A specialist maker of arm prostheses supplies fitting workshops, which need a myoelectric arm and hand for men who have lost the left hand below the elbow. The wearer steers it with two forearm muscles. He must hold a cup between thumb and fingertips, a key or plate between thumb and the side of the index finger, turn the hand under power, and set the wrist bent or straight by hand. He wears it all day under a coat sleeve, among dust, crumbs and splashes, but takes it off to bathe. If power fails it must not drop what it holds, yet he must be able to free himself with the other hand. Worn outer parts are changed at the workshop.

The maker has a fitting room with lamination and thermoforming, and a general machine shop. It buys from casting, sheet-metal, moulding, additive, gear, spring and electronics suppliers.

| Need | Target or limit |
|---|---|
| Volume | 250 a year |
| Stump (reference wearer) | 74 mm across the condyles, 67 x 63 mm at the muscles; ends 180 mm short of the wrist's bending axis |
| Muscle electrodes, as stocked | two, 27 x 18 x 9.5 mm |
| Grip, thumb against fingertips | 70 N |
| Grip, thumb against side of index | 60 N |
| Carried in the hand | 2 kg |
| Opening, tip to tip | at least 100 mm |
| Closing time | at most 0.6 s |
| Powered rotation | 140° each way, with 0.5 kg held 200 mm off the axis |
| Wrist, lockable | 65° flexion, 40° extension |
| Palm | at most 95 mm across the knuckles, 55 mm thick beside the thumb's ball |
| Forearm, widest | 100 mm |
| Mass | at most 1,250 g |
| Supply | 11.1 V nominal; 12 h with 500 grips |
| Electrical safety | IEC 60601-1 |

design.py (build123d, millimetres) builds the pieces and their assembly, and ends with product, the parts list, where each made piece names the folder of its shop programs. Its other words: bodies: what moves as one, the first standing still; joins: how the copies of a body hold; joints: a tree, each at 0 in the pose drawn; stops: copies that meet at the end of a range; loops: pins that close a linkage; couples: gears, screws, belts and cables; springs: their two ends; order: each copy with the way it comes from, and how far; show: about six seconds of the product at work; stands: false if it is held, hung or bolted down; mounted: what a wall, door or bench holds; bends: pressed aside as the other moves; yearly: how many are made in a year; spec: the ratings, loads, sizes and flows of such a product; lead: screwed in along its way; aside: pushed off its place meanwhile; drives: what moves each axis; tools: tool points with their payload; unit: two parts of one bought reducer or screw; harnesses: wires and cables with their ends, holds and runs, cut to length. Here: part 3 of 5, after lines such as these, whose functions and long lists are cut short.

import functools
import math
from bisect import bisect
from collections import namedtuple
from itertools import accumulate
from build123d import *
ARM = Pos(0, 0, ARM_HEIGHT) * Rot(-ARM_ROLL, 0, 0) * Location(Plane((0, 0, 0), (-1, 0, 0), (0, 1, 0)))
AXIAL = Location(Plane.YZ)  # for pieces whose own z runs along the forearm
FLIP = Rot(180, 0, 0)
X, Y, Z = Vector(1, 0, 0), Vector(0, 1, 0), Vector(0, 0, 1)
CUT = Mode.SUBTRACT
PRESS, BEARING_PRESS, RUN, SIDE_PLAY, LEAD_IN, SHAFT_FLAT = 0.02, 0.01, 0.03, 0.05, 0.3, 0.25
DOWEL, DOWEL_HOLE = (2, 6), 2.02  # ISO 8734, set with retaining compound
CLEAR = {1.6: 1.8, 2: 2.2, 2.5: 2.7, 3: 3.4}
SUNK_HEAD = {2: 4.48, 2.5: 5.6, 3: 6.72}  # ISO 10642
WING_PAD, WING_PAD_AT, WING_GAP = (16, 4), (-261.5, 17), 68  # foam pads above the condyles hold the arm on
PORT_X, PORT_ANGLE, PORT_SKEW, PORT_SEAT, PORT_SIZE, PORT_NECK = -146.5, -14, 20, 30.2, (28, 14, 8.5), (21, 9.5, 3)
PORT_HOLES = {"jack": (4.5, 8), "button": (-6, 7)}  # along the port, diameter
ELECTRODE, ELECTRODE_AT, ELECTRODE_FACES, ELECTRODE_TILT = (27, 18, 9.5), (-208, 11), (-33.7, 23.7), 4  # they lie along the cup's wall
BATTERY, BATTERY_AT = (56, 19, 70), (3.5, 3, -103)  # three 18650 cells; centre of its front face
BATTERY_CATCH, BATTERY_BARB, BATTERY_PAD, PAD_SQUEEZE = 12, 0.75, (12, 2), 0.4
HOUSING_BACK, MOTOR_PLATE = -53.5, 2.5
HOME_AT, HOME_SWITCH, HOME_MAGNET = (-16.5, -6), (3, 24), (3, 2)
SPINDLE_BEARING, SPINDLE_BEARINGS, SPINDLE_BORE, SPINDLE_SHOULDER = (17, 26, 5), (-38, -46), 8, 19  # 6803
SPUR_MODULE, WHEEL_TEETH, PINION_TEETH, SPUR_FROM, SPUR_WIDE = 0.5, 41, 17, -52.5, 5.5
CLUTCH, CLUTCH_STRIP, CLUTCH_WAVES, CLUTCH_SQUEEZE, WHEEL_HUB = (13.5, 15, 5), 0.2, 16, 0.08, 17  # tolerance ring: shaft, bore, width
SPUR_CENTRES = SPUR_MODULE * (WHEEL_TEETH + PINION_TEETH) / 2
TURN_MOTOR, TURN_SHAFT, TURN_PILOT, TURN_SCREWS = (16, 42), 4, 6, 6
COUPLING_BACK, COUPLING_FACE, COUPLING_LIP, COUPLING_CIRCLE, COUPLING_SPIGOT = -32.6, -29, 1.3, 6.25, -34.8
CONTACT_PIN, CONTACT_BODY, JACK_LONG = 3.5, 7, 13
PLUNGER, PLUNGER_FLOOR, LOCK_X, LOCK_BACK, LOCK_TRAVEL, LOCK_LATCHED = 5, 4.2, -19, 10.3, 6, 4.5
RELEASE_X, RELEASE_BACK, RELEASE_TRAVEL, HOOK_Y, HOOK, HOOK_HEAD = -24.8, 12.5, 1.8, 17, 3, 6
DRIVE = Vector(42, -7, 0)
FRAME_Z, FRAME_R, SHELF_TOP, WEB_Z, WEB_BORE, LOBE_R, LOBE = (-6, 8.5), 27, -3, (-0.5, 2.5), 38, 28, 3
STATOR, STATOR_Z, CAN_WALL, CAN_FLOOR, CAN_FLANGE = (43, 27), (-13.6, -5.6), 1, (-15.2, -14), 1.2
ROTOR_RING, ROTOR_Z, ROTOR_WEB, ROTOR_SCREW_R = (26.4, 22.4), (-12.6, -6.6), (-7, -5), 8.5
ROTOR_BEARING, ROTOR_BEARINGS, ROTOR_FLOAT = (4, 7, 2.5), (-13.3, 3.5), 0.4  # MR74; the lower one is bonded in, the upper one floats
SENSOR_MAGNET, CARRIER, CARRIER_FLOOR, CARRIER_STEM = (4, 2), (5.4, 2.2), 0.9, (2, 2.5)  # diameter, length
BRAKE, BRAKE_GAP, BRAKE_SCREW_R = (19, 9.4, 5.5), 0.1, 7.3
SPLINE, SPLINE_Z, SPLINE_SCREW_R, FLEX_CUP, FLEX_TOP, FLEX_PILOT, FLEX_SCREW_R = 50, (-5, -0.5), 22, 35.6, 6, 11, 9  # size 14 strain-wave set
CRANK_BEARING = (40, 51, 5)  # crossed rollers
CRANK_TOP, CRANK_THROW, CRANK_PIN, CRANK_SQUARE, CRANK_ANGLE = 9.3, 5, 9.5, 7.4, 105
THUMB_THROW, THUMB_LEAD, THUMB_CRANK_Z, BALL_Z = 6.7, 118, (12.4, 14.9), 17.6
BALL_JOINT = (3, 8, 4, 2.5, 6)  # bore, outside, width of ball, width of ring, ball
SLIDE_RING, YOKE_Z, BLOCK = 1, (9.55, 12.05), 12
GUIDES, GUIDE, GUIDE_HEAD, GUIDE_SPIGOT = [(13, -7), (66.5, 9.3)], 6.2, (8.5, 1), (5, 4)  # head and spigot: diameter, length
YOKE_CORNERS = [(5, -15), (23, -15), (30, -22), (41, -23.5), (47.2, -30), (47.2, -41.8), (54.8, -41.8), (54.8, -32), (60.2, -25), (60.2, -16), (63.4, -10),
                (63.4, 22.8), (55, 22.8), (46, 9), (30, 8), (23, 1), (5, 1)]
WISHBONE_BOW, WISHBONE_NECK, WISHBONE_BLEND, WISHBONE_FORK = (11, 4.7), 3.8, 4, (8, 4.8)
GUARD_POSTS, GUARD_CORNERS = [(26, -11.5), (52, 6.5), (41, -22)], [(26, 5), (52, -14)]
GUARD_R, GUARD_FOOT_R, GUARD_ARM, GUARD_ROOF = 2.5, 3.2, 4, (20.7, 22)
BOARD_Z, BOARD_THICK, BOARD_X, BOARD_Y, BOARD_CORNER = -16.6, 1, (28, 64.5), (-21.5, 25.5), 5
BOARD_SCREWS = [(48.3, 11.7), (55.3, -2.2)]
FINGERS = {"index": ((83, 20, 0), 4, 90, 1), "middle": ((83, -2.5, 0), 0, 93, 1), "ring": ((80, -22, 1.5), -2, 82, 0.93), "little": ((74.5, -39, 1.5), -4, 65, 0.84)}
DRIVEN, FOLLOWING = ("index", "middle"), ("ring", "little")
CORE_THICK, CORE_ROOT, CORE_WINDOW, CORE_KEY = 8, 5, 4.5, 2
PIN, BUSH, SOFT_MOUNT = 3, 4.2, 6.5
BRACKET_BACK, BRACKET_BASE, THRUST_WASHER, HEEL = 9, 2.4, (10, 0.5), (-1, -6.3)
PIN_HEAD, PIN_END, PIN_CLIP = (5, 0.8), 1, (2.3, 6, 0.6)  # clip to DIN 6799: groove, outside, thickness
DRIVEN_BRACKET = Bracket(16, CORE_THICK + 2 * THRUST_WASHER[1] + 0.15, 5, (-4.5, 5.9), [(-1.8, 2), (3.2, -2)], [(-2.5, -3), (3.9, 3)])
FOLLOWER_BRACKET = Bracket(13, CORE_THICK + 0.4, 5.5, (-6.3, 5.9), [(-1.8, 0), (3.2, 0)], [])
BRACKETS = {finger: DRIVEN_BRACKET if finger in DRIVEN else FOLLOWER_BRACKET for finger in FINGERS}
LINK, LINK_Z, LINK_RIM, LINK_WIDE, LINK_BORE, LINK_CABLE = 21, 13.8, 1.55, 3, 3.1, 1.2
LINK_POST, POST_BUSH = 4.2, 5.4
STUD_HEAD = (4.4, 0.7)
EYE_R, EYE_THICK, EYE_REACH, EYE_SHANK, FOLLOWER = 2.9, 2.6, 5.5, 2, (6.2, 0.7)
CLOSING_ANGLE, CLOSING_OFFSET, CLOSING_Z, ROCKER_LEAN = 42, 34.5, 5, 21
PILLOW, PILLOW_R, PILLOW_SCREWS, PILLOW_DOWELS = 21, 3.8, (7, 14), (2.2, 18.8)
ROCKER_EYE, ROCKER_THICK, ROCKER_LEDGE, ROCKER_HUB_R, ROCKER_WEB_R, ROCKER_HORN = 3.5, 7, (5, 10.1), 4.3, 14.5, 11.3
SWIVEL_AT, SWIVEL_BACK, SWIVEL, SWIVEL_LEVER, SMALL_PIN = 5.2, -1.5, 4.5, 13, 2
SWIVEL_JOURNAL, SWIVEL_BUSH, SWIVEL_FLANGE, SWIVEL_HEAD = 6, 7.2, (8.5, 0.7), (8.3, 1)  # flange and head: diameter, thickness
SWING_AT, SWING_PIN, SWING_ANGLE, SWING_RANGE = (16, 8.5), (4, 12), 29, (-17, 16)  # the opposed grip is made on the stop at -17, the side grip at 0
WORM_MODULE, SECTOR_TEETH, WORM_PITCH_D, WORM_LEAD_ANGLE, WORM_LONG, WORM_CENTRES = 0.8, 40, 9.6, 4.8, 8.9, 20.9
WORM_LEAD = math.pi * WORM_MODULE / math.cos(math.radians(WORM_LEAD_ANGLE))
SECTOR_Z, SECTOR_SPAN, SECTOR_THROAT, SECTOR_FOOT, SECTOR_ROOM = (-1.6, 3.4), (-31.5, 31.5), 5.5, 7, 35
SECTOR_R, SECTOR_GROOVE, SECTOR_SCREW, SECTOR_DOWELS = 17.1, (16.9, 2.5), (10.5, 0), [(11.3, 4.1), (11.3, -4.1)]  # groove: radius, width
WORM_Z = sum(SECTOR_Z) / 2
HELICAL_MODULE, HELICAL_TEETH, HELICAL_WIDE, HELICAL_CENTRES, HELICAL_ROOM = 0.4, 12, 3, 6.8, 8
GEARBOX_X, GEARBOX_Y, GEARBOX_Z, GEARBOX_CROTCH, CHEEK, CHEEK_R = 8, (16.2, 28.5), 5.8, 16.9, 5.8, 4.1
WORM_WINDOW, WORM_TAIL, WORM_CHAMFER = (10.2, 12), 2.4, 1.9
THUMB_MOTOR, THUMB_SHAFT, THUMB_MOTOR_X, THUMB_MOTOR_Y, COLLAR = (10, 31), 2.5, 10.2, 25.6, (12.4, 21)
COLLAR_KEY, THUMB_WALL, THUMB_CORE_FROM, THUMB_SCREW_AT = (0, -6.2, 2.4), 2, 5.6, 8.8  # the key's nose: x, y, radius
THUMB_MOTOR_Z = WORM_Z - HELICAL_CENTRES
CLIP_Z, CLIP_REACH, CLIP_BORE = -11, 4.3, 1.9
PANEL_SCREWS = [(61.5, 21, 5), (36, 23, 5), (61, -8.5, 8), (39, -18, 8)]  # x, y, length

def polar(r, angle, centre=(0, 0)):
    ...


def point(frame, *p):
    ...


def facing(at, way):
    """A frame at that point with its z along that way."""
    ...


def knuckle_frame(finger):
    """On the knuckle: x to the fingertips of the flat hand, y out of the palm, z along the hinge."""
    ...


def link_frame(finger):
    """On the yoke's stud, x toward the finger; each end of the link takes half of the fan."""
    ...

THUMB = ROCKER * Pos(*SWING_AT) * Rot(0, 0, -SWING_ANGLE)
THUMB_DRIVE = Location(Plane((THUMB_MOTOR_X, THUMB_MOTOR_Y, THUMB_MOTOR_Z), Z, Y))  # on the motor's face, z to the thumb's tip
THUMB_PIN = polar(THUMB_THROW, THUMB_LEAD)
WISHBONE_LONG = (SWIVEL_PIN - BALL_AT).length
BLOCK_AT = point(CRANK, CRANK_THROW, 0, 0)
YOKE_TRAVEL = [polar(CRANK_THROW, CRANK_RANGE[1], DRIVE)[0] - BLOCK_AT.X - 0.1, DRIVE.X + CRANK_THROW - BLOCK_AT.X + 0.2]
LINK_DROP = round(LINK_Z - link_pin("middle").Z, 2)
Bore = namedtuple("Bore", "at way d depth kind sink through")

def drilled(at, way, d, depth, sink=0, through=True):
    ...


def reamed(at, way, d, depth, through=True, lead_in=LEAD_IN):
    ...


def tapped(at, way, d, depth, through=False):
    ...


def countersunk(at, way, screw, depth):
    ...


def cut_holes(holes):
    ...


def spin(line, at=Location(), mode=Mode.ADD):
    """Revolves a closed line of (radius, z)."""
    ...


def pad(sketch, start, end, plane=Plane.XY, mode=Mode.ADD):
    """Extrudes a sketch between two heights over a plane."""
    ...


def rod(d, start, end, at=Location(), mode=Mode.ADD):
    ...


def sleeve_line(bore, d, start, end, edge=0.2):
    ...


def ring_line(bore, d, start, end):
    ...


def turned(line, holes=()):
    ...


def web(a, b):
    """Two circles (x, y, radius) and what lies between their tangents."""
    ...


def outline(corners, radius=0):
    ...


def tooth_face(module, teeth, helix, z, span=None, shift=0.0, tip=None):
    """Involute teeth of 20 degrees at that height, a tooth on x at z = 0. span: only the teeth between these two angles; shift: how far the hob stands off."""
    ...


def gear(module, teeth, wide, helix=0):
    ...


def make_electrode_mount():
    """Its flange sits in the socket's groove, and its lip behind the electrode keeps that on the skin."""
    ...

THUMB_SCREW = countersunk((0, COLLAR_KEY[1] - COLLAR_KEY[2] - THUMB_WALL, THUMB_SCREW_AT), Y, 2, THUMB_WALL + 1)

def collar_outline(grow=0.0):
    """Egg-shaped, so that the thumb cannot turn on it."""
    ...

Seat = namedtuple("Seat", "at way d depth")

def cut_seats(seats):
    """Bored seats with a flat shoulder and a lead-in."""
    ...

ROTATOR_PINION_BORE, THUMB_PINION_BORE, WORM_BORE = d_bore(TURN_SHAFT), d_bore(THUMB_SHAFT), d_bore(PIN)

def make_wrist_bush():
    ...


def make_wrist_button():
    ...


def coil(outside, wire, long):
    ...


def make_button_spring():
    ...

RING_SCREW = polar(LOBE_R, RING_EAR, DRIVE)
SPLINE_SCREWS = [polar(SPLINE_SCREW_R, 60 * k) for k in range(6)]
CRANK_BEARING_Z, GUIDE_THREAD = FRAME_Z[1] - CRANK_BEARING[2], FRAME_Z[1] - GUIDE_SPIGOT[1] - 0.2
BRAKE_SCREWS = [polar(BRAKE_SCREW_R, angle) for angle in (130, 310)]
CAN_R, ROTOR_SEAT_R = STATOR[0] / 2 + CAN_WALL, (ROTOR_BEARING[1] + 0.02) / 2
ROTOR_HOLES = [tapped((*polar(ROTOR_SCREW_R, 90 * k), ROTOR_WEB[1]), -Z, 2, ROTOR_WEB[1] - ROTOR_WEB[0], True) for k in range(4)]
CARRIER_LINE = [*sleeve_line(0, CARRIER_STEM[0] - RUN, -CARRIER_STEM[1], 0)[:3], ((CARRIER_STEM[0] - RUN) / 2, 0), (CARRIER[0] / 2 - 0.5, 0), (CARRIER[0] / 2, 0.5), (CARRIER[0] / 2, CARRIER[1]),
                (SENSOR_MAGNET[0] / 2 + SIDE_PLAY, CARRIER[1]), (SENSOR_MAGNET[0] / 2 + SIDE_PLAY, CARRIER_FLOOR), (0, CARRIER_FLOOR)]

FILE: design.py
def make_magnet_carrier():
    """Aluminium: it centres the sensor's magnet and keeps it off the steel shaft. About 60 mT reach the angle sensor"""
    return turned(CARRIER_LINE)


FLEX_SCREWS = [polar(FLEX_SCREW_R, angle) for angle in (65, 122.5, 180, 237.5, 295)]
CRANK_R = (CRANK_BEARING[0] + PRESS) / 2
ROTOR_ROOM = FLEX_TOP + ROTOR_FLOAT
CRANK_LINE = [(0, ROTOR_ROOM + 0.3), (2.8, ROTOR_ROOM + 0.3), (2.8, ROTOR_ROOM), (ROTOR_SEAT_R, ROTOR_ROOM), (ROTOR_SEAT_R, CRANK_BEARING_Z + LEAD_IN), (ROTOR_SEAT_R + LEAD_IN, CRANK_BEARING_Z),
              ((FLEX_PILOT - RUN) / 2, CRANK_BEARING_Z), ((FLEX_PILOT - RUN) / 2, FLEX_TOP), (FLEX_CUP / 2 + 0.7, FLEX_TOP), (FLEX_CUP / 2 + 0.7, CRANK_BEARING_Z),
              (CRANK_R - LEAD_IN, CRANK_BEARING_Z), (CRANK_R, CRANK_BEARING_Z + LEAD_IN), (CRANK_R, FRAME_Z[1]), (CRANK_R + 1.2, FRAME_Z[1]), (CRANK_R + 1.2, CRANK_TOP), (0, CRANK_TOP)]
CRANK_PIN_TOP = THUMB_CRANK_Z[1] - 0.1
CRANK_HOLES = [*(countersunk((x, y, CRANK_TOP), -Z, 2, CRANK_TOP - FLEX_TOP) for x, y in FLEX_SCREWS), tapped((CRANK_THROW, 0, CRANK_PIN_TOP), -Z, 4, 6.1)]


def make_crank_disc():
    with BuildPart() as piece:
        spin(CRANK_LINE)
        rod(CRANK_PIN + 1.5, CRANK_TOP, YOKE_Z[0], Pos(CRANK_THROW, 0))
        rod(CRANK_PIN - RUN, CRANK_TOP, THUMB_CRANK_Z[0], Pos(CRANK_THROW, 0))
        with BuildSketch(Plane((CRANK_THROW, 0, THUMB_CRANK_Z[0]))):
            RectangleRounded(CRANK_SQUARE - RUN, CRANK_SQUARE - RUN, 1.3)
        extrude(amount=CRANK_PIN_TOP - THUMB_CRANK_Z[0])
        cut_holes(CRANK_HOLES)
    return piece.part


BLOCK_THICK = THUMB_CRANK_Z[0] - YOKE_Z[0] - 0.1
BLOCK_HOLES = [reamed((0, 0, BLOCK_THICK), -Z, CRANK_PIN, BLOCK_THICK)]


def make_slide_block():
    with BuildPart() as piece:
        with BuildSketch():
            RectangleRounded(BLOCK - 0.06, BLOCK - 0.06, 1.6)
        extrude(amount=BLOCK_THICK)
        cut_holes(BLOCK_HOLES)
    return piece.part


def make_slide_ring():
    """Keeps the crank's bearing in its seat; the yoke glides on it."""
    with BuildPart() as piece:
        with BuildSketch():
            Circle(FRAME_R - 0.6)
            ears = {(x - DRIVE.X, y - DRIVE.Y): GUIDE_SPIGOT[0] / 2 + 0.1 if (x, y) in GUIDES else 1.2 for x, y in (*GUIDES, RING_SCREW)}
            for ear, hole in ears.items():
                add(web((0, 0, 20), (*ear, hole + 1.6)))
            Circle(CRANK_BEARING[1] / 2 - 1.5, mode=CUT)
            for ear, hole in ears.items():
                with Locations(ear):
                    Circle(hole, mode=CUT)
        extrude(amount=SLIDE_RING)
    return piece.part


LINK_POSTS = {finger: (*tuple(link_frame(finger).position)[:2], *((LINK_POST, 2.5) if finger in DRIVEN else (PIN, 2))) for finger in FINGERS}  # x, y, diameter, screw
YOKE_THICK, POST_TOP = YOKE_Z[1] - YOKE_Z[0], LINK_Z + LINK_WIDE / 2 + 0.25
YOKE_HOLES = [tapped((x, y, POST_TOP), -Z, size, POST_TOP - YOKE_Z[0], True) for x, y, _, size in LINK_POSTS.values()]


def make_yoke_plate():
    """Slides along the hand and pulls all four fingers by its posts; the far end of its front slot is the hard stop of both grips."""
    (rear_x, rear_y), (front_x, front_y) = GUIDES
    back, forth = YOKE_TRAVEL
    slot = GUIDE / 2 + RUN
    with BuildPart() as piece:
        with BuildSketch(Plane.XY.offset(YOKE_Z[0])):
            add(outline(YOKE_CORNERS, 2.5))
            add(web((front_x - forth, front_y, slot + 2.7), (front_x - back, front_y, slot + 2.3)))
            add(web((front_x - forth, front_y, slot), (front_x - back, front_y, slot)), mode=CUT)
            add(web((0, rear_y, slot), (rear_x - back, rear_y, slot)), mode=CUT)
            with Locations((BLOCK_AT.X, DRIVE.Y)):
                RectangleRounded(BLOCK, BLOCK + 2 * CRANK_THROW + 0.2, 1.6, mode=CUT)
        extrude(amount=YOKE_THICK)
        for x, y, d, _ in LINK_POSTS.values():
            rod(d, YOKE_Z[1], POST_TOP, Pos(x, y))
        cut_holes(YOKE_HOLES)
    return piece.part


GUIDE_FROM = FRAME_Z[1] + SLIDE_RING
GUIDE_NECK = YOKE_Z[1] + SIDE_PLAY - GUIDE_FROM
GUIDE_HIGH = GUIDE_NECK + GUIDE_HEAD[1]
GUIDE_LINE = [*sleeve_line(CLEAR[2], GUIDE_SPIGOT[0] - 0.01, -SLIDE_RING - GUIDE_SPIGOT[1], 0, LEAD_IN)[:3], ((GUIDE_SPIGOT[0] - 0.01) / 2, 0), (GUIDE / 2, 0), (GUIDE / 2, GUIDE_NECK),
              *ring_line(CLEAR[2], GUIDE_HEAD[0], GUIDE_NECK, GUIDE_HIGH)[1:]]
STUD_R, STUD_LONG = (PIN + BEARING_PRESS) / 2, BALL_Z + BALL_JOINT[2] / 2 - THUMB_CRANK_Z[0]
BALL_STUD_LINE = [(0, 0), (STUD_R - 0.2, 0), (STUD_R, LEAD_IN), (STUD_R, STUD_LONG), (STUD_HEAD[0] / 2, STUD_LONG), (STUD_HEAD[0] / 2, STUD_LONG + STUD_HEAD[1]), (0, STUD_LONG + STUD_HEAD[1])]
POST_LINE = [(0, BOARD_Z), (2.2, BOARD_Z), (2.2, FRAME_Z[0]), ((PIN + PRESS) / 2, FRAME_Z[0]), ((PIN + PRESS) / 2, SHELF_TOP - 0.5), (PIN / 2 - 0.2, SHELF_TOP - 0.1), (0, SHELF_TOP - 0.1)]
POST_HOLES = [tapped((0, 0, BOARD_Z), Z, 1.6, 4)]


def make_yoke_guide():
    """Its spigot in the frame takes the yoke's side force and the run onto the stop; the screw only holds it down."""
    return turned(GUIDE_LINE)


GUARD_FEET = [*GUIDES, RING_SCREW]
GUARD_FROM = GUIDE_FROM + GUIDE_HIGH
GUARD_SEAT = GUARD_FROM + GUARD_ARM
GUARD_HOLES = [countersunk((*foot, GUARD_SEAT), -Z, 2, GUARD_ARM + GUIDE_HIGH * (foot == RING_SCREW)) for foot in GUARD_FEET]


def make_palm_guard():
    """A roof over crank and wishbone that backs the palm's skin. It stands on the two yoke guides and the slide ring."""
    rear, front, side = GUARD_POSTS
    with BuildSketch() as roof:
        add(outline([rear, GUARD_CORNERS[0], front, GUARD_CORNERS[1], side]))
        offset(amount=GUARD_R)
    with BuildPart() as piece:
        pad(roof.sketch, *GUARD_ROOF)
        for foot, post in zip(GUARD_FEET, GUARD_POSTS):
            arm = web((*foot, GUARD_FOOT_R), (*post, GUARD_R))
            pad(arm, GUARD_FROM, GUARD_SEAT)
            pad(roof.sketch & arm, GUARD_SEAT, GUARD_ROOF[0])
        rod(5, GUIDE_FROM, GUARD_FROM, Pos(*RING_SCREW))
        cut_holes(GUARD_HOLES)
    return piece.part


def make_ball_stud():
    return turned(BALL_STUD_LINE)


def make_cable_clip():
    """Sits on a board post; the thumb's wires snap into its eye."""
    with BuildPart() as piece:
        Cylinder(3.3, 4)
        with BuildSketch(Plane.YZ):
            add(web((1, 0, 1.9), (CLIP_REACH, 0, 1.9)))
            with Locations((CLIP_REACH, 0)):
                Circle(CLIP_BORE / 2, mode=CUT)
                Rectangle(3, 0.9, align=(Align.MIN, Align.CENTER), mode=CUT)
        extrude(amount=1.6, both=True)
        Hole(POST_LINE[1][0] + 0.08)
    return piece.part


def make_board_post():
    return turned(POST_LINE, POST_HOLES)


BALL_SEAT = BALL_Z - BALL_JOINT[2] / 2
THUMB_CRANK_HOLES = [reamed((*THUMB_PIN, BALL_SEAT), -Z, PIN - PRESS, BALL_SEAT - THUMB_CRANK_Z[0], lead_in=0.15)]


def make_thumb_crank():
    with BuildPart() as piece:
        with BuildSketch(Plane.XY.offset(THUMB_CRANK_Z[0])):
            add(web((CRANK_THROW, 0, 6.6), (*THUMB_PIN, 3.5)))
            with Locations((CRANK_THROW, 0)):
                RectangleRounded(CRANK_SQUARE, CRANK_SQUARE, 1.3, mode=CUT)
        extrude(amount=THUMB_CRANK_Z[1] - THUMB_CRANK_Z[0])
        rod(4.5, THUMB_CRANK_Z[1], BALL_SEAT, Pos(*THUMB_PIN))
        cut_holes(THUMB_CRANK_HOLES)
    return piece.part


WISHBONE_HOLES = [reamed((0, 0, BALL_JOINT[3] / 2), -Z, BALL_JOINT[1] - 0.01, BALL_JOINT[3], lead_in=0.2),
                  reamed((WISHBONE_LONG, WISHBONE_FORK[0] / 2, 0), -Y, SMALL_PIN + RUN, WISHBONE_FORK[0], lead_in=0.2)]


def make_thumb_wishbone():
    """Bowed round the crank nut, blended into its eye inside the bow, and forked over the rocker's swivel."""
    wide, high = WISHBONE_FORK
    crotch = WISHBONE_LONG - 9
    line = [(0, 0, 2.3), (*(0.7 * size for size in WISHBONE_BOW), WISHBONE_NECK / 2), (*WISHBONE_BOW, 2.5), (crotch, 0, 2.4)]
    with BuildPart() as piece:
        with BuildSketch() as plate:
            Circle(BALL_JOINT[1] / 2 + 1.1)
            for a, b in zip(line, line[1:]):
                add(web(a, b))
            fillet(plate.vertices().sort_by_distance((BALL_JOINT[1] / 2, 0, 0))[0], WISHBONE_BLEND)
            add(outline([(crotch - 1, -2), (crotch + 3, -wide / 2), (WISHBONE_LONG, -wide / 2), (WISHBONE_LONG, wide / 2), (crotch + 3, wide / 2), (crotch - 1, 2)]))
        extrude(amount=BALL_JOINT[3] / 2, both=True)
        rod(high, -wide / 2, wide / 2, facing((WISHBONE_LONG, 0, 0), Y))
        pad(web((crotch + 5, 0, SWIVEL / 2 + SIDE_PLAY), (WISHBONE_LONG + 5, 0, SWIVEL / 2 + SIDE_PLAY)), -5, 5, mode=CUT)
        cut_holes(WISHBONE_HOLES)
    return piece.part


def make_hand_board():
    with BuildPart() as piece:
        with BuildSketch():
            with Locations((sum(BOARD_X) / 2, -sum(BOARD_Y) / 2)):
                RectangleRounded(BOARD_X[1] - BOARD_X[0], BOARD_Y[1] - BOARD_Y[0], BOARD_CORNER)
            with Locations(*((x, -y) for x, y, *_ in (*PANEL_SCREWS, *BOARD_SCREWS))):
                Circle(CLEAR[1.6] / 2, mode=CUT)
        extrude(amount=BOARD_THICK)
    return piece.part


# ---- Knuckles and links
PIVOT_BUSH_LINE = sleeve_line(PIN + RUN, BUSH + PRESS, -CORE_THICK / 2, CORE_THICK / 2)
POST_BUSH_LINE = ring_line(LINK_POST + 0.1, POST_BUSH, -LINK_WIDE / 2, LINK_WIDE / 2)
LINK_BUSH_LINE = ring_line(LINK_BORE, BUSH, -LINK_WIDE / 2, LINK_WIDE / 2)
LINK_END = Pos(LINK, 0, -LINK_DROP) * Rot(90, 0, 0)
LINK_EYES = [(Location(), POST_BUSH), (LINK_END, BUSH)]


def bracket_holes(size):
    floor = BRACKET_BASE - BRACKET_BACK
    return [reamed((0, 0, size.wide / 2), -Z, PIN + 0.01, size.wide), *(countersunk((floor, *p), -X, 2, BRACKET_BASE) for p in size.screws),
            *(reamed((floor, *p), -X, DOWEL_HOLE, BRACKET_BASE, lead_in=0) for p in size.dowels)]


def bracket(size):
    (low, high), floor = size.span, BRACKET_BASE - BRACKET_BACK
    with BuildPart() as piece:
        with BuildSketch():
            Circle(size.cheek)
            add(outline([(-BRACKET_BACK, low), (floor, low), polar(size.cheek, -90), polar(size.cheek, 78), (floor, high), (-BRACKET_BACK, high)]))
        extrude(amount=size.wide / 2, both=True)
        with Locations((floor, 0)):
            Box(20, 20, size.gap, align=(Align.MIN, Align.CENTER, Align.CENTER), mode=CUT)
        cut_holes(bracket_holes(size))
    return piece.part


def make_knuckle_bracket():
    """Its cheeks and two dowels take the thumb's push on the side of the finger."""
    return bracket(DRIVEN_BRACKET)


def make_follower_bracket():
    return bracket(FOLLOWER_BRACKET)


def make_thrust_washer():
    return turned(ring_line(PIN + 0.3, THRUST_WASHER[0], 0, THRUST_WASHER[1]))


def make_pivot_bush():
    return turned(PIVOT_BUSH_LINE)


def make_knuckle_mount():
    """Lets a finger give sideways on its rigid pin."""
    return turned(ring_line(BUSH - 0.1, SOFT_MOUNT + 0.2, 0.2 - CORE_THICK / 2, CORE_THICK / 2 - 0.2))


def make_post_bush():
    return turned(POST_BUSH_LINE)


def make_link_bush():
    return turned(LINK_BUSH_LINE)


def make_link_cable():
    """An endless loop round two bushes that stand at right angles."""
    wide, r = (bush / 2 + LINK_CABLE / 2 - 0.04 for _, bush in LINK_EYES)
    far = LINK_END.position
    near_turn, far_turn = (Y * wide, X * -wide, Y * -wide), (far - Z * r, far + X * r, far + Z * r)
    legs = [Edge.make_three_point_arc(*near_turn), Edge.make_spline([near_turn[2], far_turn[0]], [X, X]),
            Edge.make_three_point_arc(*far_turn), Edge.make_spline([far_turn[2], near_turn[0]], [-X, -X])]
    with BuildPart() as piece:
        for leg in legs:
            with BuildSketch(Plane(leg @ 0, z_dir=leg % 0)):
                Circle(LINK_CABLE / 2)
            sweep(path=leg)
    return piece.part


def pull_link_outside():
    with BuildPart() as piece:
        for x in (0, 5):
            with BuildSketch(Plane.YZ.offset(x)):
                Rectangle(POST_BUSH + 2 * LINK_RIM - 0.2, LINK_WIDE - 0.2)
        for x in (LINK - 5, LINK):
            with BuildSketch(Plane((x, 0, -LINK_DROP), Y, X)):
                Rectangle(LINK_WIDE - 0.2, BUSH + 2 * LINK_RIM - 0.2)
        loft(ruled=True)
        for end, bush in LINK_EYES:
            rod(bush + 2 * LINK_RIM, -LINK_WIDE / 2, LINK_WIDE / 2, end)
    return piece.part

def make_pull_link():
    """Stiff in tension; a knock on the finger buckles it and spares the gearing."""
    with BuildPart() as piece:
        add(pull_link_outside())
        for end, bush in LINK_EYES:
            rod(bush, -LINK_WIDE, LINK_WIDE, end, CUT)
        add(make_link_cable(), mode=CUT)
    return piece.part


EYE_STEM = (FOLLOWER[0] - 2 * FOLLOWER[1] - 0.04) / 2
EYE_LINE = [(0, 0), (EYE_R, 0), (EYE_R, EYE_REACH), (EYE_STEM, EYE_REACH),
            (EYE_STEM, EYE_REACH + EYE_SHANK - LEAD_IN), (EYE_STEM - LEAD_IN, EYE_REACH + EYE_SHANK), (0, EYE_REACH + EYE_SHANK)]
EYE_HOLES = [reamed((EYE_THICK / 2, 0, 0), -X, LINK_BORE, EYE_THICK, lead_in=0.2)]


def make_spring_eye():
    with BuildPart() as piece:
        with BuildSketch(Plane.XZ):
            Circle(EYE_R)
            Rectangle(EYE_R, EYE_R, align=(Align.MIN, Align.MAX), mode=Mode.INTERSECT)
            add(outline(EYE_LINE))
        revolve()
        with Locations((0, 0, EYE_REACH - 0.6)), GridLocations(EYE_THICK + 4, 1, 2, 1):
            Box(4, 8, 10, align=(Align.CENTER, Align.CENTER, Align.MAX), mode=CUT)
        cut_holes(EYE_HOLES)
    return piece.part


def make_follower_spring():
    """Soldered to its two eyes, 1.5 N/mm: it pushes its finger open, and stretches when the finger meets something."""
    return coil(*FOLLOWER, LINK - 2 * EYE_REACH)


# ---- Thumb drive
PILLOW_FOOT = SHELF_TOP - CLOSING_Z
PILLOW_HOLES = [reamed((PILLOW, 0, 0), -X, BUSH, PILLOW), *(tapped((s, PILLOW_FOOT, 0), Y, 2.5, 3.9) for s in PILLOW_SCREWS),
                *(reamed((s, PILLOW_FOOT, 0), Y, DOWEL_HOLE, 3.4, False) for s in PILLOW_DOWELS)]


def make_thumb_bracket():
    with BuildPart() as piece:
        with BuildSketch(Plane.YZ):
            Circle(PILLOW_R)
            Rectangle(-PILLOW_FOOT, 2 * PILLOW_R, align=(Align.MAX, Align.CENTER))
        extrude(amount=PILLOW)
        cut_holes(PILLOW_HOLES)
    return piece.part


ON_ROCKER = Pos(*SWING_AT) * Rot(0, 0, 90 - SWING_ANGLE)
ROCKER_HALF, ROCKER_ENDS = ROCKER_THICK / 2, (-ROCKER_EYE, PILLOW + ROCKER_EYE)
ROCKER_WEB, FLANGE_SEAT = ROCKER_HALF + SECTOR_Z[0], ROCKER_LEDGE[0] + SWIVEL_FLANGE[1]
ROCKER_HOLES = [reamed((ROCKER_ENDS[1], 0, 0), -X, PIN - PRESS, PILLOW + 2 * ROCKER_EYE),
                reamed((SWIVEL_AT, FLANGE_SEAT, SWIVEL_BACK), Y, SWIVEL_BUSH, ROCKER_LEDGE[1] - FLANGE_SEAT, lead_in=0.2),
                reamed((*SWING_AT, -ROCKER_HALF), Z, SWING_PIN[0] + RUN, ROCKER_THICK, lead_in=0.2),
                countersunk(point(ON_ROCKER, *SECTOR_SCREW, -ROCKER_HALF), Z, 2, ROCKER_WEB),
                *(reamed(point(ON_ROCKER, x, y, -ROCKER_HALF), Z, DOWEL_HOLE, ROCKER_WEB, lead_in=0.2) for x, y in SECTOR_DOWELS)]


def make_thumb_rocker():
    """Steel, and of full thickness from the swivel to past the swing pin. In the opposed grip the gearbox stands on its horn, so that the fingers' push passes the worm by."""
    (near, far), (under, top) = ROCKER_ENDS, ROCKER_LEDGE
    opposed = Pos(*SWING_AT) * Rot(0, 0, -SWING_ANGLE - SWING_RANGE[0])
    horn = [tuple(point(opposed, x, GEARBOX_CROTCH))[:2] for x in (-GEARBOX_X, -WORM_WINDOW[0] / 2)]
    rim = [polar(ROCKER_WEB_R, 90 - SWING_ANGLE + angle, SWING_AT) for angle in (28, 14, 0, -14, -28)]
    with BuildSketch() as plate:
        add(outline([(near, 0), (far, 0), (far, top), *rim[::-1], *horn[::-1], (ROCKER_HORN, horn[0][1] - 1), (ROCKER_HORN, top), (0, top), (near, under)]))
        fillet(plate.vertices().sort_by_distance((ROCKER_HORN, top, 0))[0], 1.6)
        fillet([plate.vertices().sort_by_distance((*corner, 0))[0] for corner in ((far, top), rim[0])], 1.6)
    with BuildSketch() as boss:
        side, back = 2 * SWIVEL_AT, 2 * SWIVEL_BACK - ROCKER_HALF - 0.2
        add(outline([(0, 0), (0, back), (side, back), (side, -ROCKER_HALF), (side + 2, -ROCKER_HALF), (side + 2, 0)]))
        fillet(boss.vertices().filter_by_position(Axis.X, side - 1, side + 1), 1.3)
    with BuildSketch() as fork:
        add(outline([(-SIDE_PLAY, -10), (PILLOW + SIDE_PLAY, -10), (PILLOW + SIDE_PLAY, under), (-SIDE_PLAY, under)], 1.3))
        with Locations(SWING_AT):
            Circle(ROCKER_HUB_R, mode=CUT)
        fillet(fork.vertices().sort_by_distance((*SWING_AT, 0))[:2], 2)
    with BuildPart() as piece:
        extrude(plate.sketch, amount=ROCKER_HALF, both=True)
        pad(boss.sketch, -top, -under, Plane.XZ)
        rod(ROCKER_THICK, near, far, AXIAL)
        pad(fork.sketch, -5, 5, mode=CUT)
        foot = SECTOR_FOOT - 0.2
        pad(ON_ROCKER * outline([(foot, -20), (30, -20), polar(30, SECTOR_ROOM), (foot, foot * math.tan(math.radians(SECTOR_ROOM)))], 2), SECTOR_Z[0], 5, mode=CUT)
        rod(SWIVEL_FLANGE[0] + 0.2, 0, FLANGE_SEAT, facing((SWIVEL_AT, 0, SWIVEL_BACK), Y), CUT)
        cut_holes(ROCKER_HOLES)
    return piece.part


# The wishbone's pull goes through the swivel's head and the bush's flange into the rocker
SWIVEL_TOP = SWIVEL_LEVER + 2.3
SWIVEL_FOOT, SWIVEL_R = ROCKER_LEDGE[0] - SIDE_PLAY, (SWIVEL_JOURNAL - RUN) / 2
SWIVEL_LINE = [*ring_line(0, SWIVEL_HEAD[0], SWIVEL_FOOT - SWIVEL_HEAD[1], SWIVEL_FOOT)[:3], (SWIVEL_R, SWIVEL_FOOT), (SWIVEL_R, ROCKER_LEDGE[1]),
               ((SWIVEL - RUN) / 2, ROCKER_LEDGE[1] + LEAD_IN), ((SWIVEL - RUN) / 2, SWIVEL_TOP - 0.5), (SWIVEL / 2 - 0.5, SWIVEL_TOP), (0, SWIVEL_TOP)]
SWIVEL_BUSH_LINE = [*ring_line(SWIVEL_JOURNAL + 0.02, SWIVEL_FLANGE[0], ROCKER_LEDGE[0], FLANGE_SEAT)[:3], ((SWIVEL_BUSH + PRESS) / 2, FLANGE_SEAT),
                    *sleeve_line(SWIVEL_JOURNAL + 0.02, SWIVEL_BUSH + PRESS, *ROCKER_LEDGE)[3:]]
SWIVEL_HOLES = [reamed((SWIVEL / 2, 0, SWIVEL_LEVER), -X, SMALL_PIN + RUN, SWIVEL, lead_in=0)]


def make_swivel_bush():
    return turned(SWIVEL_BUSH_LINE)


def make_thumb_swivel():
    return turned(SWIVEL_LINE, SWIVEL_HOLES)


SECTOR_WIDE = SECTOR_Z[1] - SECTOR_Z[0]
WORM_SECTOR_HOLES = [tapped((*SECTOR_SCREW, -SECTOR_WIDE / 2), Z, 2, SECTOR_WIDE, True), *(reamed((x, y, -SECTOR_WIDE / 2), Z, DOWEL_HOLE, SECTOR_WIDE) for x, y in SECTOR_DOWELS)]


def sector_blank():
    side = SECTOR_SPAN[1] - 1
    corner = SECTOR_FOOT * math.tan(math.radians(side))
    with BuildPart() as piece:
        with BuildSketch():
            add(outline([(SECTOR_FOOT, -corner), polar(30, -side), polar(30, side), (SECTOR_FOOT, corner)], 2))
            Circle(SECTOR_R, mode=Mode.INTERSECT)
        extrude(amount=SECTOR_WIDE / 2, both=True)
        spin(ring_line(2 * SECTOR_GROOVE[0], 3 * SECTOR_R, -SECTOR_GROOVE[1] / 2, SECTOR_GROOVE[1] / 2), Rot(0, 0, 180), CUT)
        cut_holes(WORM_SECTOR_HOLES)
    return piece.part


def throat(z):
    """How far the tooth gaps rise at that distance from the sector's middle plane."""
    return SECTOR_THROAT - math.sqrt(SECTOR_THROAT ** 2 - z ** 2)


def make_worm_sector():
    """Its throated teeth wrap the worm and bear across their whole width; they hold the side grip's 3.7 Nm at 150 MPa."""
    edge = SECTOR_WIDE / 2 + 0.1
    with BuildPart() as piece:
        loft([tooth_face(WORM_MODULE, SECTOR_TEETH, WORM_LEAD_ANGLE, z, SECTOR_SPAN, throat(z), SECTOR_R + 0.05) for z in (-edge, 0, edge)])
        add(sector_blank(), mode=Mode.INTERSECT)
    return piece.part


GEARBOX_END = THUMB_MOTOR_X + COLLAR[0] / 2
GEARBOX_TOP = THUMB_MOTOR_Y + COLLAR[1]
GEARBOX_HOLES = [Bore(Vector(GEARBOX_END, WORM_CENTRES, WORM_Z), -X, HELICAL_ROOM, COLLAR[0] / 2 + HELICAL_WIDE / 2 + 0.4, "flat", 0, True),
                 Bore(Vector(THUMB_MOTOR_X, GEARBOX_TOP, THUMB_MOTOR_Z), -Y, HELICAL_ROOM, GEARBOX_TOP - WORM_CENTRES + HELICAL_WIDE / 2 + 0.6, "flat", 0, True),
                 reamed((-GEARBOX_X, WORM_CENTRES, WORM_Z), X, BUSH, 2 * GEARBOX_X + 1, lead_in=0), reamed((0, 0, CHEEK), -Z, SWING_PIN[0] - PRESS, 2 * CHEEK),
                 tapped(point(THUMB_DRIVE, THUMB_SCREW.at + Y * THUMB_WALL), X, 2, COLLAR_KEY[2] - COLLAR_KEY[1] - THUMB_MOTOR[0] / 2 + 0.2, True)]
GEARBOX_SEATS = [Seat(Vector(THUMB_MOTOR_X, GEARBOX_TOP, THUMB_MOTOR_Z), -Y, THUMB_MOTOR[0] + RUN, COLLAR[1])]


def make_thumb_gearbox():
    """A fork over rocker and sector, with the worm across it and a collar for the motor."""
    low, high = GEARBOX_Y
    with BuildPart() as piece:
        with BuildSketch():
            Circle(CHEEK_R)
            add(outline([polar(CHEEK_R, -20), (GEARBOX_X, low), (GEARBOX_X, high), (-GEARBOX_X, high), (-GEARBOX_X, low), polar(CHEEK_R, 200)]))
        extrude(amount=CHEEK, both=True)
        fillet(piece.edges().filter_by(Axis.Z).group_by(Axis.Y)[-1].sort_by(Axis.X)[0], 2.5)
        with Locations((WORM_WINDOW[0] / 2, low, THUMB_MOTOR_Z)):
            Box(GEARBOX_END - WORM_WINDOW[0] / 2, high - low, GEARBOX_Z - THUMB_MOTOR_Z, align=Align.MIN)
        pad(collar_outline(), low - THUMB_MOTOR_Y, COLLAR[1], Plane(THUMB_DRIVE))
        with BuildSketch(Plane((-2.8, GEARBOX_CROTCH, 0), X, -Y)):
            RectangleRounded(21.6, ROCKER_THICK + 2 * SIDE_PLAY, 2.1)
        extrude(amount=25, mode=CUT)
        with Locations((0, low, 0)):
            Box(4 * GEARBOX_X, 25, ROCKER_THICK + 2 * SIDE_PLAY, align=(Align.CENTER, Align.MAX, Align.CENTER), mode=CUT)
        with BuildSketch(Plane((0, WORM_CENTRES, WORM_Z - WORM_TIP / 2 - 0.2))):
            RectangleRounded(*WORM_WINDOW, 1.6)
        extrude(amount=12, mode=CUT)
        cut_seats(GEARBOX_SEATS)
        cut_holes(GEARBOX_HOLES)
    return piece.part


WORM_TIP, WORM_ROOT = WORM_PITCH_D + 2 * WORM_MODULE, WORM_PITCH_D - 2.5 * WORM_MODULE
WORM_LINE = sleeve_line(PIN - 2 * SHAFT_FLAT, WORM_TIP, -WORM_LONG / 2, WORM_LONG / 2, WORM_CHAMFER)


def worm_gap(d):
    """Width of the worm's groove at that diameter."""
    return WORM_LEAD / 2 + (d - WORM_PITCH_D) * math.tan(math.radians(20))


def make_worm():
    """One start, right hand, self-locking. Both ends are chamfered to below the root, clear of the mesh, so that the thread runs out without a feather edge."""
    rim = WORM_TIP + 0.2
    gap = Face(Wire.make_polygon([(d / 2, 0, side * worm_gap(d) / 2) for d, side in ((WORM_ROOT, -1), (rim, -1), (rim, 1), (WORM_ROOT, 1))]))
    turn = Solid.sweep(gap, Edge.make_helix(WORM_LEAD, WORM_LEAD, WORM_PITCH_D / 2), is_frenet=True)
    with BuildPart() as piece:
        spin(WORM_LINE, Rot(0, 0, 90))
        for k in range(-3, 3):
            add(Pos(0, 0, k * WORM_LEAD) * turn, mode=CUT)
        extrude(WORM_BORE, amount=WORM_LONG, both=True, mode=CUT)
    return piece.part


THRUST_FACE = WORM_LONG / 2 + SIDE_PLAY
WORM_SHAFT_LINE = [(0, -GEARBOX_X), (WORM_TAIL / 2 - LEAD_IN, -GEARBOX_X), (WORM_TAIL / 2, LEAD_IN - GEARBOX_X), (WORM_TAIL / 2, LEAD_IN - WORM_LONG / 2), (PIN / 2, 2 * LEAD_IN - WORM_LONG / 2),
                   (PIN / 2, THUMB_MOTOR_X - HELICAL_WIDE / 2), (0, THUMB_MOTOR_X - HELICAL_WIDE / 2)]
THRUST_BUSH_LINE, TAIL_BUSH_LINE = ([((d + RUN) / 2, THRUST_FACE), (2.7, THRUST_FACE), (2.7, WORM_WINDOW[0] / 2), ((BUSH + PRESS) / 2, WORM_WINDOW[0] / 2),
                                     ((BUSH + PRESS) / 2, GEARBOX_X - LEAD_IN), (BUSH / 2 - 0.2, GEARBOX_X), ((d + RUN) / 2, GEARBOX_X)] for d in (PIN, WORM_TAIL))
GEAR_CAP_LINE = [(0, GEARBOX_END - 1.8), (HELICAL_ROOM / 2 - LEAD_IN, GEARBOX_END - 1.8), ((HELICAL_ROOM - RUN) / 2, GEARBOX_END - 1.4), ((HELICAL_ROOM - RUN) / 2, GEARBOX_END), (0, GEARBOX_END)]


def worm_shaft(wheel):
    with BuildPart() as piece:
        add(wheel)
        spin(WORM_SHAFT_LINE)
        with Locations((PIN / 2 - SHAFT_FLAT, 0, THRUST_FACE)):
            Box(PIN, PIN, 2 * GEARBOX_X, align=(Align.MIN, Align.CENTER, Align.MAX), mode=CUT)
    return piece.part


def make_worm_shaft():
    """It slides through the worm and drives it by a flat; its tail is thin enough to pass untouched."""
    return worm_shaft(Pos(0, 0, THUMB_MOTOR_X) * gear(HELICAL_MODULE, HELICAL_TEETH, HELICAL_WIDE, 45))


def make_thumb_pinion():
    with BuildPart() as piece:
        add(gear(HELICAL_MODULE, HELICAL_TEETH, HELICAL_WIDE, 45))
        extrude(THUMB_PINION_BORE, amount=HELICAL_WIDE, both=True, mode=CUT)
    return piece.part


def make_thrust_bush():
    return turned(THRUST_BUSH_LINE)


def make_tail_bush():
    return turned(TAIL_BUSH_LINE)


def make_gear_cap():
    return turned(GEAR_CAP_LINE)


# ---- Bought parts
KEY = {1.6: 1.5, 2: 1.5, 2.5: 2, 3: 2, 4: 2}


def screw(head, d, long, key):
    top = head[-1][1]
    with BuildPart() as piece:
        spin([(0, -long), (0.38 * d, -long), (d / 2, 0.12 * d - long), *head, (0, top)])
        with BuildSketch(Plane.XY.offset(top)):
            RegularPolygon(key / 2, 6, major_radius=False)
        extrude(amount=-0.42 * d, mode=CUT)
    return piece.part


def make_cap_screw(d, long):  # ISO 4762
    r = {1.6: 1.5, 2: 1.9}[d]
    return screw([(d / 2, 0), (r, 0), (r, 0.9 * d), (r - 0.12, d)], d, long, KEY[d])


def make_sunk_screw(d, long):  # ISO 10642
    return screw([(d / 2, (d - SUNK_HEAD[d]) / 2), (SUNK_HEAD[d] / 2, 0)], d, long, {2: 1.3, 2.5: 1.5}[d])


def make_pan_screw(d, long):
    return screw([(d / 2, 0), (d, 0), (d, 0.36 * d), (0.6 * d, 0.8 * d)], d, long, 0.6 * d)


def make_button_screw(long):  # ISO 7380 M3
    return screw([(1.5, 0), (2.85, 0), (2.85, 0.25), (2.6, 0.66), (2, 1.2), (1.25, 1.65)], 3, long, KEY[3])


def make_tapping_screw():  # 2.2 x 6.5; its recess is left off
    return turned([(0, -6.5), (0.2, -6.5), (1.1, -4.74), (1.1, 0), (2.1, 0), (2.1, 1.06), (1.4, 1.83), (0, 1.83)])


def make_crank_stud():  # ISO 4026 M4x8
    return screw([(2, 0)], 4, 8, KEY[4])


def make_crank_nut():  # ISO 4035 M4
    with BuildPart() as piece:
        with BuildSketch():
            RegularPolygon(3.5, 6, major_radius=False)
        extrude(amount=2)
        spin([(2, 0), (3.45, 0), (4.2, 0.5), (4.2, 1.5), (3.45, 2), (2, 2)], mode=Mode.INTERSECT)
    return piece.part


def make_dowel(d, long):  # ISO 2338 and ISO 8734
    return turned(sleeve_line(0, d, 0, long, d / 10))


def make_hinge_pin(grip):
    groove, _, thick = PIN_CLIP
    start, end = grip + SIDE_PLAY, grip + thick + 2 * SIDE_PLAY
    return turned([*sleeve_line(0, PIN_HEAD[0], -PIN_HEAD[1], 0)[:3], (PIN_HEAD[0] / 2, 0), (PIN / 2, 0), (PIN / 2, start), (groove / 2, start), (groove / 2, end), (PIN / 2, end),
                   *sleeve_line(0, PIN, 0, end + PIN_END, LEAD_IN)[3:]])


def make_pin_clip():  # DIN 6799; its inner lobes are left off
    groove, outside, thick = PIN_CLIP
    with BuildPart() as piece:
        spin(ring_line(groove, outside, 0, thick))
        Box(outside, 0.8 * groove, 2 * thick, align=(Align.MIN, Align.CENTER, Align.CENTER), mode=CUT)
    return piece.part


def make_washer(bore, d, thick):  # ISO 7089
    return turned(ring_line(bore, d, 0, thick))


def make_insert():  # M3 heat-set insert; its knurl is left off
    return turned(ring_line(3, 4, -4, 0))


def make_bearing(bore, d, wide):
    """Inner ring, and outer ring with balls and shields."""
    split, edge = bore + (d - bore) / 3, 0.2
    inner = [(bore / 2 + edge, 0), (split / 2, 0), (split / 2, wide), (bore / 2 + edge, wide), (bore / 2, wide - edge), (bore / 2, edge)]
    return turned(inner), turned(sleeve_line(split + 0.06, d, 0, wide, edge))


def make_tolerance_ring():
    """A strip of spring steel with pressed waves, as it is before spindle and wheel squeeze it; the waves are solid"""
    shaft, bore, wide = CLUTCH
    with BuildPart() as piece:
        with BuildSketch(Plane.XY.offset(0.7)):
            with PolarLocations(bore / 2 + CLUTCH_SQUEEZE - 1, CLUTCH_WAVES):
                Circle(1)
            Circle((shaft + CLUTCH_STRIP) / 2, mode=CUT)
        extrude(amount=wide - 1.4)
        spin(ring_line(shaft - CLUTCH_SQUEEZE / 2, shaft + 2 * CLUTCH_STRIP, 0, wide))
    return piece.part


def make_stator():
    """Twelve wound teeth inside a laminated ring."""
    low, high = STATOR_Z
    with BuildPart() as piece:
        spin(sleeve_line(STATOR[0] - 4, STATOR[0], low, high, LEAD_IN))
        spin(ring_line(STATOR[1], STATOR[1] + 2, low + 1.5, high - 1.5))
        with Locations((0, 0, (low + high) / 2)), PolarLocations(sum(STATOR) / 4 - 0.4, 12):
            Box(5.8, 6.2, high - low - 0.2)
    return piece.part


def make_magnet_ring():
    return turned([(ROTOR_RING[1] / 2, ROTOR_Z[0]), (ROTOR_RING[0] / 2, ROTOR_Z[0]), (ROTOR_RING[0] / 2, ROTOR_Z[1]), (ROTOR_RING[1] / 2 + LEAD_IN, ROTOR_Z[1]), (ROTOR_RING[1] / 2, ROTOR_Z[1] - LEAD_IN)])


BRAKE_HOLES = [tapped((x, y, CAN_FLOOR[1]), Z, 2, 4.2) for x, y in BRAKE_SCREWS]


def make_brake_coil():
    return turned(ring_line(BRAKE[1], BRAKE[0], CAN_FLOOR[1], CAN_FLOOR[1] + BRAKE[2]), BRAKE_HOLES)


def make_brake_disc():
    """Hub, diaphragm spring and armature. Only the hub is bonded to the rotor: the diaphragm lets the armature cross the air gap."""
    r, face, hub = BRAKE[0] / 2, CAN_FLOOR[1] + BRAKE[2] + BRAKE_GAP, BRAKE[1] / 2 - 0.7
    with BuildPart() as piece:
        spin(ring_line(4.85, 2 * hub, ROTOR_WEB[0] - 3.5, ROTOR_WEB[0]))
        spin([(hub, face + 0.9), (r - 0.8, face + 0.9), (r - 0.8, face + 0.7), (r, face + 0.7), (r, face + 1), (hub, face + 1)])
        spin(ring_line(BRAKE[1], BRAKE[0], face, face + 0.7))
    return piece.part


def make_sensor_magnet():
    return turned(ring_line(0, SENSOR_MAGNET[0], 0, SENSOR_MAGNET[1]))


SPLINE_SEAT, WAVE_TOP, FLEX_BOSS = SPLINE_Z[0] + 1, -1, 3.2
FLEX_HOLES = [tapped((x, y, FLEX_TOP), -Z, 2, FLEX_TOP - FLEX_BOSS, True) for x, y in FLEX_SCREWS]


def make_circular_spline():
    with BuildPart() as piece:
        spin(sleeve_line(FLEX_CUP + 0.1, SPLINE - RUN, *SPLINE_Z))
        for x, y in SPLINE_SCREWS:
            rod(SUNK_HEAD[2] + 0.1, SPLINE_Z[0], SPLINE_SEAT, Pos(x, y), CUT)
        cut_holes([countersunk((x, y, SPLINE_SEAT), Z, 2, 4) for x, y in SPLINE_SCREWS])
    return piece.part


def make_flexspline():
    r = FLEX_CUP / 2
    return turned([(r - 0.4, SPLINE_Z[0]), (r, SPLINE_Z[0]), (r, FLEX_TOP - 0.5), (11.5, FLEX_TOP - 0.5), (11.5, FLEX_TOP), (FLEX_PILOT / 2, FLEX_TOP),
                   (FLEX_PILOT / 2, FLEX_BOSS), (11.5, FLEX_BOSS), (11.5, FLEX_TOP - 0.9), (r - 0.4, FLEX_TOP - 0.9)], FLEX_HOLES)


def make_wave_generator():
    line = [(FLEX_PILOT / 2, ROTOR_WEB[1] + LEAD_IN), (FLEX_PILOT / 2 + LEAD_IN, ROTOR_WEB[1]), *ring_line(FLEX_PILOT, FLEX_CUP - 0.9, ROTOR_WEB[1], WAVE_TOP)[1:]]
    return turned(line, [drilled(hole.at, Z, CLEAR[2], 5) for hole in ROTOR_HOLES])


def make_joint_ball():
    with BuildPart() as piece:
        Sphere(BALL_JOINT[4] / 2)
        spin([(BALL_JOINT[0] / 2, -BALL_JOINT[2] / 2), (5, -BALL_JOINT[2] / 2), (5, BALL_JOINT[2] / 2), (BALL_JOINT[0] / 2 + 0.2, BALL_JOINT[2] / 2), (BALL_JOINT[0] / 2, BALL_JOINT[2] / 2 - 0.2)], mode=Mode.INTERSECT)
    return piece.part


def make_joint_ring():
    with BuildPart() as piece:
        Cylinder(BALL_JOINT[1] / 2, BALL_JOINT[3])
        Sphere(BALL_JOINT[4] / 2 + 0.02, mode=CUT)
    return piece.part


def make_thumb_motor():
    with BuildPart() as piece:
        spin(sleeve_line(0, THUMB_MOTOR[0], 0, THUMB_MOTOR[1]))
        rod(THUMB_SHAFT + 0.06, 0, 4, mode=CUT)
    return piece.part


def flatted_shaft(d, start, end, flat_at, flat_long):
    with BuildPart() as piece:
        spin(sleeve_line(0, d, start, end))
        with Locations((d - SHAFT_FLAT, 0, flat_at)):
            Box(d, d, 2 * flat_long, mode=CUT)
    return piece.part


def make_thumb_motor_shaft():
    tip = WORM_CENTRES - HELICAL_WIDE / 2 - THUMB_MOTOR_Y
    return flatted_shaft(THUMB_SHAFT, tip, 3.95, tip, HELICAL_WIDE)


TURN_MOTOR_HOLES = [tapped((0, side * TURN_SCREWS, 0), -Z, 2, 3.5) for side in (-1, 1)]


def make_rotator_motor():
    with BuildPart() as piece:
        spin(sleeve_line(0, TURN_MOTOR[0], -TURN_MOTOR[1], 0))
        rod(TURN_PILOT, 0, 2)
        rod(TURN_SHAFT + 0.06, -4, 2, mode=CUT)
        cut_holes(TURN_MOTOR_HOLES)
    return piece.part


def make_rotator_motor_shaft():
    tip = SPUR_FROM + SPUR_WIDE - HOUSING_BACK + MOTOR_PLATE
    return flatted_shaft(TURN_SHAFT, -3.95, tip, tip, SPUR_WIDE)


PLUG_BACK = HOUSING_BACK - MOTOR_PLATE - 1


def make_coaxial_plug():
    tip = COUPLING_FACE + JACK_LONG - 3
    return turned([(0, PLUG_BACK), (3, PLUG_BACK), (3, HOUSING_BACK), (CONTACT_BODY / 2, HOUSING_BACK), (CONTACT_BODY / 2, COUPLING_SPIGOT - 0.5),
                   (CONTACT_PIN / 2, COUPLING_SPIGOT - 0.5), (CONTACT_PIN / 2, tip - 1), (0.8, tip), (0, tip)])


def make_home_switch():
    return turned(sleeve_line(0, HOME_SWITCH[0], -HOME_SWITCH[1], 0))


def make_home_magnet():
    return turned(ring_line(0, HOME_MAGNET[0], 0, HOME_MAGNET[1]))


def make_coaxial_jack():
    with BuildPart() as piece:
        spin(sleeve_line(0, CONTACT_BODY, 0, JACK_LONG))
        rod(CONTACT_PIN + 0.06, 0, JACK_LONG - 2, mode=CUT)
    return piece.part


def make_battery():
    with BuildPart() as piece:
        with BuildSketch():
            SlotOverall(*BATTERY[:2])
        extrude(amount=-BATTERY[2])
        fillet(piece.edges().filter_by(Plane.XY), 1)
    return piece.part


def make_battery_pad():
    return turned(ring_line(0, BATTERY_PAD[0], 0, BATTERY_PAD[1]))


def make_wing_pad():
    with BuildPart() as piece:
        rod(WING_PAD[0], 0, WING_PAD[1])
        fillet(piece.edges().sort_by(Axis.Z)[-1], 3)
    return piece.part


def make_electrode():
    with BuildPart() as piece:
        with BuildSketch():
            RectangleRounded(*ELECTRODE[:2], 2)
        extrude(amount=ELECTRODE[2])
        with BuildSketch(), GridLocations(9, 1, 3, 1):  # three skin contacts
            RectangleRounded(4.5, 12, 1.5)
        extrude(amount=-0.6)
        rod(5, ELECTRODE[2] - 0.5, ELECTRODE[2], Pos(-6, 0), CUT)  # gain adjuster
    return piece.part


def make_charging_jack():
    with BuildPart() as piece:
        spin(sleeve_line(0, PORT_HOLES["jack"][1], 1, PORT_SIZE[2]))
        spin(ring_line(2, 5, PORT_SIZE[2] - 0.8, PORT_SIZE[2]), mode=CUT)
    return piece.part


def make_power_button():
    with BuildPart() as piece:
        spin(sleeve_line(0, PORT_HOLES["button"][1], 1, PORT_SIZE[2]))
        spin(sleeve_line(0, 4.5, PORT_SIZE[2] - 1, PORT_SIZE[2] + 1, 0.5))
    return piece.part


# ---- Places of the copies
FOREARM, PALM = ARM * AXIAL, ARM * Pos(DRIVE)
PLUNGERS = [ARM * Location(Plane((x, 0, 0), X, Y * side)) for x, side in ((LOCK_X, 1), (RELEASE_X, 1), (RELEASE_X, -1))]
EYE_ENDS = [Location(Plane((0, 0, 0), Z, X)), Location(Plane((LINK, 0, 0), Y, -X))]
TURN_MOTOR_AT = FOREARM * Pos(SPUR_CENTRES, 0, HOUSING_BACK - MOTOR_PLATE)
THUMB_MOTOR_AT = ARM * THUMB * THUMB_DRIVE
# With its clip off, a knuckle's pin slides out toward the nearer edge of the hand; the outer finger and its bracket come off before the inner one
PIN_SEATS = {finger: ARM * knuckle_frame(finger) * (Location() if finger in DRIVEN else FLIP) * Pos(0, 0, -BRACKETS[finger].wide / 2) for finger in FINGERS}


def heads(frame, holes):
    """Where the screws sit in these countersunk holes."""
    return [frame * facing(hole.at, -hole.way) for hole in holes if hole.sink in SUNK_HEAD.values() and hole.kind == "drill"]


if __name__ == "__main__":
    spindle_inner, spindle_outer = make_bearing(*SPINDLE_BEARING)
    rotor_inner, rotor_outer = make_bearing(*ROTOR_BEARING)
    crank_inner, crank_outer = make_bearing(*CRANK_BEARING)
    sunk_2x6, sunk_2x8, sunk_25x6, sunk_25x8, sunk_25x12 = (make_sunk_screw(*size) for size in ((2, 6), (2, 8), (2.5, 6), (2.5, 8), (2.5, 12)))
    sunk_2x5, pan_2x5, pan_2x6 = make_sunk_screw(2, 5), make_pan_screw(2, 5), make_pan_screw(2, 6)
    panel_screws, socket_screw, insert = {long: make_cap_screw(1.6, long) for long in (5, 8)}, make_button_screw(6), make_insert()
    short_pin, follower_pin, knuckle_pin, pin_clip = make_dowel(PIN, CORE_THICK), make_hinge_pin(FOLLOWER_BRACKET.wide), make_hinge_pin(DRIVEN_BRACKET.wide), make_pin_clip()
    dowel, board_screw, link_screw, guide_screw = make_dowel(*DOWEL), make_cap_screw(1.6, 3), make_pan_screw(2.5, 5), make_sunk_screw(2, 16)
    electrode, electrode_mount, wrist_bush, wrist_button, button_spring = make_electrode(), make_electrode_mount(), make_wrist_bush(), make_wrist_button(), make_button_spring()
